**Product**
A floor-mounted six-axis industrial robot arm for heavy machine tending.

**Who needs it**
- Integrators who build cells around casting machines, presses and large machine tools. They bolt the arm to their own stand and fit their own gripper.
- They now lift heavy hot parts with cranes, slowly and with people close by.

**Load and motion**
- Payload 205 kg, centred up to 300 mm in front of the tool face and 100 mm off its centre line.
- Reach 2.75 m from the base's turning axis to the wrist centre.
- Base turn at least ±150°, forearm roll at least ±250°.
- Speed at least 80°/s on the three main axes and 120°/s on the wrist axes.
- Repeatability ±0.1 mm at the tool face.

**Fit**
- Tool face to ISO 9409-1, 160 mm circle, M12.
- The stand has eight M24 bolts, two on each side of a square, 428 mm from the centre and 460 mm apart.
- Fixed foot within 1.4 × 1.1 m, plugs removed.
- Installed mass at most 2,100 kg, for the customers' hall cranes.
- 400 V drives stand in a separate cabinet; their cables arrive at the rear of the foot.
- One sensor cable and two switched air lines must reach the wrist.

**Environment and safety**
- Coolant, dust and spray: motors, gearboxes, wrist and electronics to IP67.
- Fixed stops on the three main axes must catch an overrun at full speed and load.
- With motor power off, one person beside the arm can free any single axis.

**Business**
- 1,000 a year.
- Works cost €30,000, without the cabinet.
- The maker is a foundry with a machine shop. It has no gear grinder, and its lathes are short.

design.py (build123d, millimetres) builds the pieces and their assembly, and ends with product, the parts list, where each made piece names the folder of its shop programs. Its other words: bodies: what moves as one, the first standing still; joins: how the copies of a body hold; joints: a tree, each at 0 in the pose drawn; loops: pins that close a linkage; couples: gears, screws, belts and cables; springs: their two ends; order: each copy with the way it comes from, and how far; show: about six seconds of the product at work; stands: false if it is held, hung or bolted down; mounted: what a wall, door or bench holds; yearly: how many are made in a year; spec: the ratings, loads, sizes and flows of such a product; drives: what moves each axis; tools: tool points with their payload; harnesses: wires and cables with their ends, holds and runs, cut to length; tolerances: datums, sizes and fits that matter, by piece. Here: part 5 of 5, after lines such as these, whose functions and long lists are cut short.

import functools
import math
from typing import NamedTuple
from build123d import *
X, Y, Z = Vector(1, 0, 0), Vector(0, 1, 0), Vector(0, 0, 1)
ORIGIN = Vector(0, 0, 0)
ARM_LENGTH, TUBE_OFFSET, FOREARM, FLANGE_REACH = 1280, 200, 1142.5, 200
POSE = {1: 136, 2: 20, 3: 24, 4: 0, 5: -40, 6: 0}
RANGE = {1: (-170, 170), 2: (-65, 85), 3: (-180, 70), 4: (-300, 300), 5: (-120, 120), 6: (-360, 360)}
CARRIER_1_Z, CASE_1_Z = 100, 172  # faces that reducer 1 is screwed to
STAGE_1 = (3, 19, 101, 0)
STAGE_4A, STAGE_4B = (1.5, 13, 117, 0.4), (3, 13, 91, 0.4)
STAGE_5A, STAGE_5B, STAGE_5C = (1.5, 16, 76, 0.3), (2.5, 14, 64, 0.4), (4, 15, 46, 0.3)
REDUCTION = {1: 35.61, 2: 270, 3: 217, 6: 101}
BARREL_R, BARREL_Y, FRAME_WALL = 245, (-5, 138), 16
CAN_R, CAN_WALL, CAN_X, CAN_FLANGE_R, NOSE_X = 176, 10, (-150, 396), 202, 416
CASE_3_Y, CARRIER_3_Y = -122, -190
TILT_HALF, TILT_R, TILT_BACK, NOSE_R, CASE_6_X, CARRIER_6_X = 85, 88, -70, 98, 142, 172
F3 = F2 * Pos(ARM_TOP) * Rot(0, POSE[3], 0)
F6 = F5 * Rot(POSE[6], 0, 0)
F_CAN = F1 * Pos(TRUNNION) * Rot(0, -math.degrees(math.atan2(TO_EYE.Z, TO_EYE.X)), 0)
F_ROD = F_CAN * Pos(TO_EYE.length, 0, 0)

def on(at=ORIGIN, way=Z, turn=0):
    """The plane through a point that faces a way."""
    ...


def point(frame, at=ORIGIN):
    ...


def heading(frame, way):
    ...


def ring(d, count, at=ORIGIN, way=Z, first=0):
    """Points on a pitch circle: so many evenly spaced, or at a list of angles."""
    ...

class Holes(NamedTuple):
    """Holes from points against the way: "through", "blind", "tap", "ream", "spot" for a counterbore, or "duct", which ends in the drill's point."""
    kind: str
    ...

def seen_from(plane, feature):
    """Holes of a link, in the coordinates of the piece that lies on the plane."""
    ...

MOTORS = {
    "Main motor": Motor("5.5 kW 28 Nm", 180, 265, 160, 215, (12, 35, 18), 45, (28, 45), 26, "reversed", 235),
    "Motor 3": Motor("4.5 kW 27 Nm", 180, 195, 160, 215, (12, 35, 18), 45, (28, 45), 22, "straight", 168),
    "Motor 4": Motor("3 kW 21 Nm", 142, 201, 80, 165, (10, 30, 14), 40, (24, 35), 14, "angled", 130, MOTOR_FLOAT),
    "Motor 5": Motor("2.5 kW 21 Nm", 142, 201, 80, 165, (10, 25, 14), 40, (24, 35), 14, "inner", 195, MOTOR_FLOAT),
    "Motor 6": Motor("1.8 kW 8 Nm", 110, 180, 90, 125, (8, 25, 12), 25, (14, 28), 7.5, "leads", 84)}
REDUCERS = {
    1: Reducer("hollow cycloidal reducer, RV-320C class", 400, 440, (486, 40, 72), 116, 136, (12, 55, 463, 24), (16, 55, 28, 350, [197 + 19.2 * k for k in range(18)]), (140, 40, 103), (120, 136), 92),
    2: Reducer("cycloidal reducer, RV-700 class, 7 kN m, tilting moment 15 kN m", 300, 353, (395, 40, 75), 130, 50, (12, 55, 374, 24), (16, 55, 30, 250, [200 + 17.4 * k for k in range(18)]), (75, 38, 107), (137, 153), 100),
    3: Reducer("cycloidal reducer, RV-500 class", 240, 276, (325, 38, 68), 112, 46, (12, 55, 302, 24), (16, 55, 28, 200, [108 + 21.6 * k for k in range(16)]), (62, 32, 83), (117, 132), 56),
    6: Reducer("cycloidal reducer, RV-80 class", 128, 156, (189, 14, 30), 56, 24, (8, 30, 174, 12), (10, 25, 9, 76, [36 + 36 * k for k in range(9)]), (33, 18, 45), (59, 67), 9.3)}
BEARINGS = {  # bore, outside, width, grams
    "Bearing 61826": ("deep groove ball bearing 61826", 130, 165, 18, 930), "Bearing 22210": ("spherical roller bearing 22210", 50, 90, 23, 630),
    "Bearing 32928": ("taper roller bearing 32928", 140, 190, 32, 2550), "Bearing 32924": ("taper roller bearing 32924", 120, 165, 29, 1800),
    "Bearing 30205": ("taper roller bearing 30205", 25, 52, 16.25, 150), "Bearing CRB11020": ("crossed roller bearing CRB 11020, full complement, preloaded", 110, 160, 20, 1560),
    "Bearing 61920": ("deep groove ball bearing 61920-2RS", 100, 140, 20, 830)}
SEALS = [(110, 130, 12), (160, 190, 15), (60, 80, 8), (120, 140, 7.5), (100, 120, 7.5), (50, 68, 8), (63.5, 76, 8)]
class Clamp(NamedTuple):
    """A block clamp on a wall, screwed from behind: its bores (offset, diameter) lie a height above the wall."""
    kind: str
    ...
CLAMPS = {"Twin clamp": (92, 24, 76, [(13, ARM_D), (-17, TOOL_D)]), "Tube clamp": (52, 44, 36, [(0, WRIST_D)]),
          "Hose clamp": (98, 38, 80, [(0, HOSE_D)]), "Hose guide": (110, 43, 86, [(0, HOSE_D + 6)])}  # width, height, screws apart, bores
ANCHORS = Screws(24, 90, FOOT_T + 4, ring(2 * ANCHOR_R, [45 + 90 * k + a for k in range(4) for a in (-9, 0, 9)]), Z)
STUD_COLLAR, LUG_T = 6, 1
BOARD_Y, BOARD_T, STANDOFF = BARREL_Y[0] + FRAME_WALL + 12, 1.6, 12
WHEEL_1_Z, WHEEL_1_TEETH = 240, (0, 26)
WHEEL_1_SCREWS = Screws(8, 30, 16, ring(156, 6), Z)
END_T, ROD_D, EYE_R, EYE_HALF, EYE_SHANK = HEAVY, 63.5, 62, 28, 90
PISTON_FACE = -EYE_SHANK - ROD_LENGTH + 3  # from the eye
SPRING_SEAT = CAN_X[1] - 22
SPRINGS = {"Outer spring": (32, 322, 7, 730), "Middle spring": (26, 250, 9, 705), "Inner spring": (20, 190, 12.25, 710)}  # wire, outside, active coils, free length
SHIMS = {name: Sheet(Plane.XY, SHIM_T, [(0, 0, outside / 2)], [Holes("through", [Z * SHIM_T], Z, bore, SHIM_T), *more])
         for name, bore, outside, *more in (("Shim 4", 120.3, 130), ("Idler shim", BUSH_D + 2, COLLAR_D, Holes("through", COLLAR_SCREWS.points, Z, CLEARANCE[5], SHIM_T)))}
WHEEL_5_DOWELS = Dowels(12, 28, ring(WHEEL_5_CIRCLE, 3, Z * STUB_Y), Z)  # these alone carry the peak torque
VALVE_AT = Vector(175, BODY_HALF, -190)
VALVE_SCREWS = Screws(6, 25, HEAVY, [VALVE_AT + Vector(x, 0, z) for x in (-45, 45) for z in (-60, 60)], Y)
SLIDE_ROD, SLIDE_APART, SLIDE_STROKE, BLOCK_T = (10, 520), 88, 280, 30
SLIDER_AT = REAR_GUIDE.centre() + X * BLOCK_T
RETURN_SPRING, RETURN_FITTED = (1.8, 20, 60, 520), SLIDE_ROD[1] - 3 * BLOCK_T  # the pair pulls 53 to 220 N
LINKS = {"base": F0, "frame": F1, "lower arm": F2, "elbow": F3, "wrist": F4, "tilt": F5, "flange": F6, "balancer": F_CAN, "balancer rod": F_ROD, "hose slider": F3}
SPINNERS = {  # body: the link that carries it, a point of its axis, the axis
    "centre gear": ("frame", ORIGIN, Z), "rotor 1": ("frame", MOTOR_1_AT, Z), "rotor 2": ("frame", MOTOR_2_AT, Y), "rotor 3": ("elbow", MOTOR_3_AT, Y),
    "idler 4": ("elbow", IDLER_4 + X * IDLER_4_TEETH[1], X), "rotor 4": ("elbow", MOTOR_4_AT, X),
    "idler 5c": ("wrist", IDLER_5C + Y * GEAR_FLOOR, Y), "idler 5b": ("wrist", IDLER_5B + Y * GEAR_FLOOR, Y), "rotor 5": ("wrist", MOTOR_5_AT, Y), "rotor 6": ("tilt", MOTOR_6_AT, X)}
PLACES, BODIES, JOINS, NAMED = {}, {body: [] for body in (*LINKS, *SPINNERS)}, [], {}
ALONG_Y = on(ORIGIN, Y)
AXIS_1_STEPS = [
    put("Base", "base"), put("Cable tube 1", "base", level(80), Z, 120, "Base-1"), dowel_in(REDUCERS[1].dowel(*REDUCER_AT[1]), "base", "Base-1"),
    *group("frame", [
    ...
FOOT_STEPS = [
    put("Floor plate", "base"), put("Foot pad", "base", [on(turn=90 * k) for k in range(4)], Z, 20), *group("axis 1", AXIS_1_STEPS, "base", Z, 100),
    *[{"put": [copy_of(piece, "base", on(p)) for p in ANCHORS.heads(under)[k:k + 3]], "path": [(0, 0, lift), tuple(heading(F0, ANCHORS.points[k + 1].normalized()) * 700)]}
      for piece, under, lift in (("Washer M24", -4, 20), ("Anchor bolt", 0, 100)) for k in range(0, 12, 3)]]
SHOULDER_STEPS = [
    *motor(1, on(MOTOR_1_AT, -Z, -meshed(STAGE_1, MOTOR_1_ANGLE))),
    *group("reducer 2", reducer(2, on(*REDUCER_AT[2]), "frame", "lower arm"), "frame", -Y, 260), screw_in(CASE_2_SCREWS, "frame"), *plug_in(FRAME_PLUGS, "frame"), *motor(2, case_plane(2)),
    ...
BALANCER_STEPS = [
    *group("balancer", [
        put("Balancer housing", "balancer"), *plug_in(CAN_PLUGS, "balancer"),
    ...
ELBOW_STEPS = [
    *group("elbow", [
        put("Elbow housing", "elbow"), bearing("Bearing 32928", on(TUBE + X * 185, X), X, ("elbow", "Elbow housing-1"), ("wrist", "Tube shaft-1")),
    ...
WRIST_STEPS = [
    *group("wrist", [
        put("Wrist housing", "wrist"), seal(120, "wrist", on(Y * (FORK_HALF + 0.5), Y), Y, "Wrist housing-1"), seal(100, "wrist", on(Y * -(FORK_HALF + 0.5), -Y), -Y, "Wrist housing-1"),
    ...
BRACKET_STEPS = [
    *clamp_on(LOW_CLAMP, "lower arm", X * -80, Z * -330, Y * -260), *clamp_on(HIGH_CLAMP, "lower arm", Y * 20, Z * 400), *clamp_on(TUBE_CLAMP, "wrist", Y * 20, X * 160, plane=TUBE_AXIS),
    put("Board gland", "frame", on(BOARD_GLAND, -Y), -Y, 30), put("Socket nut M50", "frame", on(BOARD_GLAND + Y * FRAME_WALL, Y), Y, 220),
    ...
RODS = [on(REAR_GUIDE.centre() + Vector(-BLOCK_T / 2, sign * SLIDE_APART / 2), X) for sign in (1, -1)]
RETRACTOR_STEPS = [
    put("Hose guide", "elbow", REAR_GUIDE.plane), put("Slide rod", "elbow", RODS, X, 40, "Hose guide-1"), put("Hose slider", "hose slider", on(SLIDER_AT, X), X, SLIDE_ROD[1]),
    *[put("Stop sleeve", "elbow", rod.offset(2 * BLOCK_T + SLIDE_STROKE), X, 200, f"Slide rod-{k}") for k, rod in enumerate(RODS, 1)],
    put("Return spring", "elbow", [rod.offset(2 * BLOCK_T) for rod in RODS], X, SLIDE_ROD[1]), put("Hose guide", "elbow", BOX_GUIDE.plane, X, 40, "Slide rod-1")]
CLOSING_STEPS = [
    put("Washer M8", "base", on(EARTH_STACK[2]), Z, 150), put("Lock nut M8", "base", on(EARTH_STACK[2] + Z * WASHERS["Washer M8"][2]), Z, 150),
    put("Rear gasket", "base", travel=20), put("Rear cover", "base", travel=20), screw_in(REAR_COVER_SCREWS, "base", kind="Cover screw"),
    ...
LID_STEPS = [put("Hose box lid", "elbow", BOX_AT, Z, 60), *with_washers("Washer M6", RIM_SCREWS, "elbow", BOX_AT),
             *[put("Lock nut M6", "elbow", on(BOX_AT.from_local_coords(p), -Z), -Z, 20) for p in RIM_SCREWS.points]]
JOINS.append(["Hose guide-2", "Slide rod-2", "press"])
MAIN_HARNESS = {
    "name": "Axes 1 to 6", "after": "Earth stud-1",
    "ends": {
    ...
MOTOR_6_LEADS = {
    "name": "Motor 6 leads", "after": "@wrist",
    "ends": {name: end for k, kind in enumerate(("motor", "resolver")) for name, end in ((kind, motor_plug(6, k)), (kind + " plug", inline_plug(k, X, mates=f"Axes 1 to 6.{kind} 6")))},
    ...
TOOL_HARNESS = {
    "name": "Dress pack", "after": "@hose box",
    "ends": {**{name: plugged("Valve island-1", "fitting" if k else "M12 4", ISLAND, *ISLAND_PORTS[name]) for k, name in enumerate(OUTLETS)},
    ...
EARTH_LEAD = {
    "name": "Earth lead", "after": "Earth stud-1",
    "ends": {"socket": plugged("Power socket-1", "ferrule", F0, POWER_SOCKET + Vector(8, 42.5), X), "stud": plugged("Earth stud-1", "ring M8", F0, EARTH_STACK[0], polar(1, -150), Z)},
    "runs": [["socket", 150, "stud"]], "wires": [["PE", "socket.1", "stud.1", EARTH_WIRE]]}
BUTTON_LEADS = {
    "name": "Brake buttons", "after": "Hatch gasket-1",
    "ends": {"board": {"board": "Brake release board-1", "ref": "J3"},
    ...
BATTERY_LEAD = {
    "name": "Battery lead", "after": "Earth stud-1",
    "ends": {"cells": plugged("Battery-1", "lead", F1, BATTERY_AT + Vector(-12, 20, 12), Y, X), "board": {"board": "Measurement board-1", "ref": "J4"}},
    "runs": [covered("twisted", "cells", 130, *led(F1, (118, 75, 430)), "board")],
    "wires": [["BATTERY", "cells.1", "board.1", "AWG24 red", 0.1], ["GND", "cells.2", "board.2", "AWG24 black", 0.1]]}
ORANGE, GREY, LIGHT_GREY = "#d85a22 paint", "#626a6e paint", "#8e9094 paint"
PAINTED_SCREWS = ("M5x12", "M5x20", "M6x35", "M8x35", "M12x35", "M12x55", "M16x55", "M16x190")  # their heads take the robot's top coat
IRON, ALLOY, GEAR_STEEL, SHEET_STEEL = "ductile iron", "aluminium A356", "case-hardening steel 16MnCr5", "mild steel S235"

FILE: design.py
MADE = [
    (IRON, ORANGE, ["Base", "Frame", "Lower arm", "Elbow housing", "Tube shaft", "Arm tube", "Wrist housing", "Tilt housing", "Balancer housing", "Rod eye", "Trunnion block"]),
    (ALLOY, ORANGE, ["Gear cover", "Cable cap", "Wrist gear cover", "Tilt cover", "End cap", "Main motor cover", "Wrist motor cover"]), (ALLOY, GREY, ["Wrist cable cover"]),
    (GEAR_STEEL, "steel", ["Wheel 1", "Pinion 1", "Wheel 4", "Idler shaft 4", "Idler wheel 4", "Pinion 4", "Wheel 5", "Idler shaft 5c", "Idler wheel 5c", "Idler shaft 5b", "Idler wheel 5b", "Pinion 5"]),
    ("steel C45", "steel", ["Piston", "Eye cover", "Eccentric bush", "Bush tie 4", "Bush tie 5", "Clamp ring"]), ("steel C45", ORANGE, ["Rod guide", "Stop pin", "Setting bush"]),
    ("alloy steel 42CrMo4", "steel", ["Eye pin", "Hollow trunnion", "Tool flange", "Seal sleeve"]), ("TPU", "black rubber", ["Damper", "Small damper"]),
    ("hardened shaft steel", "chrome", ["Piston rod"]), ("structural steel S355", "steel", ["Cable tube 1", "Cable tube 4"]), ("phosphor bronze", "bronze", ["Guide bush", "Trunnion bush"]),
    (SHEET_STEEL, ORANGE, ["Rear cover", "Hatch cover", "End plate"]), (SHEET_STEEL, GREY, ["Cable guard", "Cable bracket", "Valve bracket", "Box carrier"]),
    (SHEET_STEEL, LIGHT_GREY, ["Connector plate", "Hose shield"]), (SHEET_STEEL, "#2e2f30 paint", ["Floor plate", "Foot pad"]),
    ("ABS", "#747882 plastic", ["Hose box tray", "Hose box lid"]), ("rubber NBR", "black rubber", [name for name in PLACES if name.endswith("gasket")]), ("steel DC01", "steel", list(SHIMS)),
    ("spring steel", "blackened steel", [*SPRINGS, "Return spring"]), ("FR4", "green plastic", ["Measurement board", "Brake release board"])]


def threads(*features):
    return [{"male": False, "d": holes.d, "pitch": holes.pitch, "from": tuple(p), "to": tuple(p - holes.way * holes.depth)} for holes in features for p in holes.points]


def male(d, pitch, z0, z1):
    return {"male": True, "d": d, "pitch": pitch, "from": (0, 0, z0), "to": (0, 0, z1)}


def bought(title, material, finish, grams, threaded=()):
    return {"bought": title, "material": material, "finish": finish, "grams": round(grams), **({"threads": threaded} if threaded else {})}


PIECES = {name: {"folder": name.lower().replace(" ", "_"), "material": material, "finish": finish} for material, finish, names in MADE for name in names}
for name, size in MOTORS.items():
    title = f"AC servo motor {size.side} mm, 400 V {size.rating}, with 24 V brake, resolver and PTC"
    for part, share, material, finish in (("housing", 0.24, "aluminium", ORANGE), ("stator", 0.4, "copper", "copper"), ("rotor", 0.22, "steel", "steel"), ("brake", 0.12, "steel", "blackened steel"), ("resolver", 0.02, "steel", "brass")):
        PIECES[f"{name} {part}"] = bought(title, material, finish, size.kg * share * 1000, threads(size.cover_screws().tapped()) if part == "housing" else ())
for axis, size in REDUCERS.items():
    tapped = {"carrier": threads(size.carrier_screws().tapped()), "input gear": threads(WHEEL_1_SCREWS._replace(points=ring(156, 6, Z * (WHEEL_1_Z - CARRIER_1_Z))).tapped()) if axis == 1 else ()}
    for part, share, finish in (("case", 0.33, ORANGE), ("carrier", 0.45, "blackened steel"), ("discs", 0.14, "steel"), ("crank", 0.024, "steel"), ("input gear", 0.008, "steel")):
        PIECES[f"Reducer {axis} {part}"] = bought(f"{size.title}, ratio {REDUCTION[axis]}", "steel", finish, 4000 if (axis, part) == (1, "input gear") else size.kg * share * 1000, tapped.get(part))
for name, (title, *_, grams) in BEARINGS.items():
    for which in ("outer", "inner"):
        PIECES[f"{name} {which} ring"] = bought(title, "bearing steel 100Cr6", "steel", grams / 2)
for bore, outside, width in SEALS:
    PIECES[f"Lip seal {bore:.0f}"] = bought(f"{'rod seal' if bore == ROD_D else 'radial shaft seal'} {bore} x {outside} x {width} FKM", "rubber FKM", "black rubber", outside * width / 16)
for name in PLACES:
    kind, _, size = name.rpartition(" ")
    if kind in ("Screw", "Cover screw"):
        PIECES[name] = {"bought": f"ISO4762 {size}", "finish": ORANGE if kind == "Cover screw" or size in PAINTED_SCREWS else "zinc steel" if size == "M8x16" else "blackened steel"}
    elif kind == "O-ring":
        PIECES[name] = {"bought": f"ORING {size}x3", "material": "rubber NBR"}
    elif kind == "Key":
        PIECES[name] = bought(f"parallel key DIN 6885 A {size}", "steel C45", "steel", math.prod(map(int, size.split("x"))) * 0.007)
    elif kind == "Pipe clip":
        PIECES[name] = bought(f"rubber-lined pipe clip DIN 3016, {size} mm", "steel", "zinc steel", 10 + int(size))
    elif kind == "Socket nut":
        PIECES[name] = bought(f"lock nut {size} x 1.5", "brass", "nickel", int(size[1:]) * 0.38, threads(Holes("tap", [Z * 4], Z, int(size[1:]), 4, 1.5)))
for name in CLAMPS:
    PIECES[name] = bought(f"two-part {name.lower()} with steel nut plate", "PA6-GF30", "black plastic", 110, threads(Clamp(name, ORIGIN, Z, X, 0).screws.tapped(16)))
PIECES |= {
    "Anchor bolt": {"bought": f"ISO4017 M24x{ANCHORS.length}", "finish": "zinc steel"}, "Washer M24": {"bought": "ISO7089 M24", "finish": "zinc steel"}, "Washer M6": {"bought": "ISO7089 M6"},
    "Washer M8": {"bought": "ISO7089 M8"}, "Washer M5": {"bought": "ISO7089 M5", "finish": ORANGE}, "Washer M16": {"bought": "ISO7089 M16"}, "Dowel 12": {"bought": "ISO2338 12x28"},
    "Lock nut M6": {"bought": "ISO7040 M6"}, "Lock nut M8": {"bought": "ISO7040 M8"}, "Set screw": {"bought": "ISO4026 M10x16"},
    "Diamond pin": bought("diamond locating pin 8 x 20, hardened, shank m6, head f7", "steel", "steel", 6),
    "Seal washer M8": bought("bonded seal washer M8, steel with an NBR lip", "steel", "zinc steel", 1),
    "Dowel": {"bought": "ISO2338 8x20"}, "Eye stud": bought("stud DIN 976 M24 x 60, class 10.9", "steel", "blackened steel", 180, [male(24, 3, 0, -60)]),
    "Earth stud": bought("earthing stud M8 with collar nut", "brass", "brass", 20, [male(8, 1.25, 0, -11), male(8, 1.25, STUD_COLLAR, 24)]),
    "Oil plug": bought("taper screw plug DIN 906 M16 x 1.5, coated with thread sealant", "steel", "zinc steel", 12, [male(16, 1.5, 0, -10)]),
    "Gauge plug": bought("sealing plug for an 8 mm hole", "rubber NBR", "black rubber", 1),
    "Grease nipple": bought("grease nipple DIN 71412 A M8 x 1", "steel", "zinc steel", 4, [male(8, 1, 0, -5)]),
    "Standoff": bought("hexagon standoff M3 x 12, male and female", "brass", "brass", 3, [male(3, 0.5, 0, -6), *threads(Holes("tap", [Z * STANDOFF], Z, 3, 7))]),
    "Board gland": bought("barrier gland M50 x 1.5, IP68, long thread, its cores potted in resin", "brass", "nickel", 260, [male(50, 1.5, 0, -FRAME_WALL - 6)]),
    "Cap gland": bought("barrier gland M25 x 1.5, IP68, its cores potted in resin", "brass", "nickel", 70, [male(25, 1.5, 0, -8)]),
    "Brake button": bought("push button 16 mm with guard ring and plug, IP67, 24 V 1 A", "stainless steel 304", "steel", 25, [male(16, 1.5, 0, -12)]),
    "Hose slider": bought("two-part sliding hose clamp", "PA6", "black plastic", 70),
    "Slide rod": bought("precision shaft 10 x 520, stainless", "stainless steel 420", "steel", 320), "Stop sleeve": bought("spacer tube 15 x 10 x 150", "PA6", "black plastic", 17),
    "Power socket": bought("heavy-duty panel socket, 24 poles and earth, 500 V 25 A", "aluminium", LIGHT_GREY, 260),
    "Signal socket": bought("M23 signal panel socket, 12 poles", "brass", "nickel", 60, [male(25, 1.5, 0, -12)]),
    "Tool socket": bought("M23 tool panel socket, 6 poles", "brass", "nickel", 60, [male(25, 1.5, 0, -12)]),
    "Air bulkhead": bought("bulkhead push-in fitting M16 for 8 mm hose", "brass", "nickel", 35, [male(16, 1.5, 0, -12)]),
    "Battery": bought("lithium battery pack 7.2 V with protection and leads", "ABS", "blue plastic", 90),
    "Valve island": bought("valve island, five 5/2 valves, 24 V 1 W each", "aluminium", "aluminium", 2200, threads(seen_from(on(VALVE_AT, -Y), VALVE_SCREWS.tapped())))}


def hinge(name, on_body, moves, frame, at, way, **more):
    return {"name": name, "type": "hinge", "on": on_body, "moves": moves, "at": tuple(point(frame, at)), "axis": tuple(heading(frame, way)), **more}


def spur(follows, drive, stage, pinion, wheel):
    return {"follows": follows, "drive": drive, "ratio": -stage[2] / stage[1], "between": [pinion + "-1", wheel + "-1"]}


def cycloid(follows, axis, ratio):
    return {"follows": follows, "drive": f"axis {axis}", "ratio": ratio, "between": [f"Reducer {axis} input gear-1", f"Reducer {axis} crank-1"], "unit": True}


AXES = {1: ("base", "frame", Z * CASE_1_Z, Z), 2: ("frame", "lower arm", ORIGIN, Y), 3: ("lower arm", "elbow", Y * CASE_3_Y, Y),
        4: ("elbow", "wrist", X * -FOREARM, X), 5: ("wrist", "tilt", ORIGIN, Y), 6: ("tilt", "flange", X * CASE_6_X, X)}
# Rated torque is at most the motor's times the ratio, less 15% in a cycloidal reducer and 2.5% in a spur stage. Balancer and weights tilt reducer 2 with 11.4 kN m at most.
DRIVES = {1: (3100, 7800, 110), 2: (6400, 13400, 90), 3: (4900, 12200, 90), 4: (1250, 3300, 190), 5: (1250, 3200, 140), 6: (680, 1900, 190)}  # rated and peak N m, degrees a second
DRAWS_HOSE = {4: {"after": {"hose pull": SLIDE_STROKE}}}  # the hose draws its slider out as it winds round the tube
SPRING_ENDS = {"from": ["balancer", tuple(point(F_CAN, X * SPRING_SEAT))], "to": ["balancer rod", tuple(point(F_ROD, X * PISTON_FACE))]}

product = {
    "name": "Six-axis industrial robot arm, 205 kg payload, 2.75 m reach",
    "yearly": 1000,
    "pieces": PIECES,
    "bodies": BODIES,
    # The taper roller bearings come apart: each cup is pressed into its seat, and each cone is warmed to 120 C and slipped onto its shaft. The order lists both rings in one step
    "joins": JOINS,
    "joints": [  # the controller's ranges; the stop pin of axis 1 and the dampers of axes 2 and 3 stand 1 to 2.5 degrees beyond them
        *[hinge(f"axis {k}", carrier, body, LINKS[body], at, way, range=[end - POSE[k] for end in RANGE[k]], **DRAWS_HOSE.get(k, {})) for k, (carrier, body, at, way) in AXES.items()],
        hinge("balancer swing", "frame", "balancer", F_CAN, ORIGIN, Y, range=[-20, 9]),
        {**hinge("balancer stroke", "balancer", "balancer rod", F_CAN, X * NOSE_X, X, range=[-13, 154]), "type": "slide"},
        {**hinge("hose pull", "elbow", "hose slider", F3, SLIDER_AT, X, range=[0, SLIDE_STROKE]), "type": "slide"},
        *[hinge(body, link, body, LINKS[link], at, way) for body, (link, at, way) in SPINNERS.items()]],
    "loops": [{"between": ["balancer rod", "lower arm"], "at": tuple(point(F_ROD)), "axis": tuple(heading(F_ROD, Y))}],
    "couples": [
        cycloid("centre gear", 1, -REDUCTION[1]), spur("rotor 1", "centre gear", STAGE_1, "Pinion 1", "Wheel 1"),
        cycloid("rotor 2", 2, REDUCTION[2]), cycloid("rotor 3", 3, -REDUCTION[3]),
        spur("idler 4", "axis 4", STAGE_4B, "Idler shaft 4", "Wheel 4"), spur("rotor 4", "idler 4", STAGE_4A, "Pinion 4", "Idler wheel 4"),
        spur("idler 5c", "axis 5", STAGE_5C, "Idler shaft 5c", "Wheel 5"), spur("idler 5b", "idler 5c", STAGE_5B, "Idler shaft 5b", "Idler wheel 5c"),
        spur("rotor 5", "idler 5b", STAGE_5A, "Pinion 5", "Idler wheel 5b"), cycloid("rotor 6", 6, REDUCTION[6])],
    "springs": [*[{"copy": name + "-1", **SPRING_ENDS} for name in SPRINGS],
                *[{"copy": f"Return spring-{k}", **{end: [body, tuple(point(F3, rod.origin + X * (2 * BLOCK_T + x)))] for end, body, x in (("from", "hose slider", 0), ("to", "elbow", RETURN_FITTED))}}
                  for k, rod in enumerate(RODS, 1)]],
    "drives": [{"joint": f"axis {k}", "by": [NAMED["stator", k], NAMED["rotor", k]], "rated": rated, "peak": peak, "speed": speed, "brake": True} for k, (rated, peak, speed) in DRIVES.items()],
    "tolerances": {  # the three dowels of wheel 5 share its torque, so all are round and their holes are jig-ground in both pieces
        piece: {"features": [{"at": tuple(plane.from_local_coords(p + Z * deep)), "size": "H7", "position": 0.008} for p in WHEEL_5_DOWELS.points]}
        for piece, plane, deep in (("Wheel 5", Plane.XY, 7), ("Tilt housing", ALONG_Y, -7))},
    "tools": [{"on": "Tool flange-1", "at": tuple(point(F6, X * FLANGE_REACH)), "payload_kg": 205}],
    "harnesses": [MAIN_HARNESS, EARTH_LEAD, BATTERY_LEAD, MOTOR_6_LEADS, BUTTON_LEADS, TOOL_HARNESS],
    # A press holds the springs until the end plate is on; three jack screws in it then set the eye for its pin, and come out before the end cap goes on.
    # The harness is drawn through before the wrist goes on. Its glands and the clamps inside arm and tube are closed on it outside and drawn in with it; they are listed just ahead of it
    # Screws and the eye stud get thread locker, and the metal joints of tube, gear covers, wheels 4 and 5, hollow trunnion and end plate get flange sealant; neither is drawn
    "order": [*FOOT_STEPS, *SHOULDER_STEPS, *BALANCER_STEPS, *ELBOW_STEPS, *BRACKET_STEPS, *WRIST_STEPS, *CLOSING_STEPS, *LID_STEPS],
    "show": [
        {"move": {"axis 2": 18, "axis 3": -22, "axis 5": 4}, "seconds": 0.8},
        {"move": {"axis 2": -25, "axis 3": -10, "axis 4": 90, "axis 5": 20, "axis 6": -90}, "seconds": 1},
        {"move": {"axis 1": -185, "axis 2": -15, "axis 3": -30, "axis 4": 0, "axis 5": 125, "axis 6": 90}, "seconds": 2},
        {"move": {"axis 2": 25, "axis 3": -14, "axis 5": 75, "axis 6": 180}, "seconds": 1},
        {"move": {f"axis {k}": 0 for k in AXES}, "seconds": 2}],
    "stands": False,
    "mounted": ["Floor plate-1"],
    # The IP number holds for gearboxes, motors, wrist and boards; the hollows of base and lower arm are open
    "spec": {"grams": 1_692_000, "ip": 67, "mates": [["Tool flange-1", "PCD 160"]]},
}
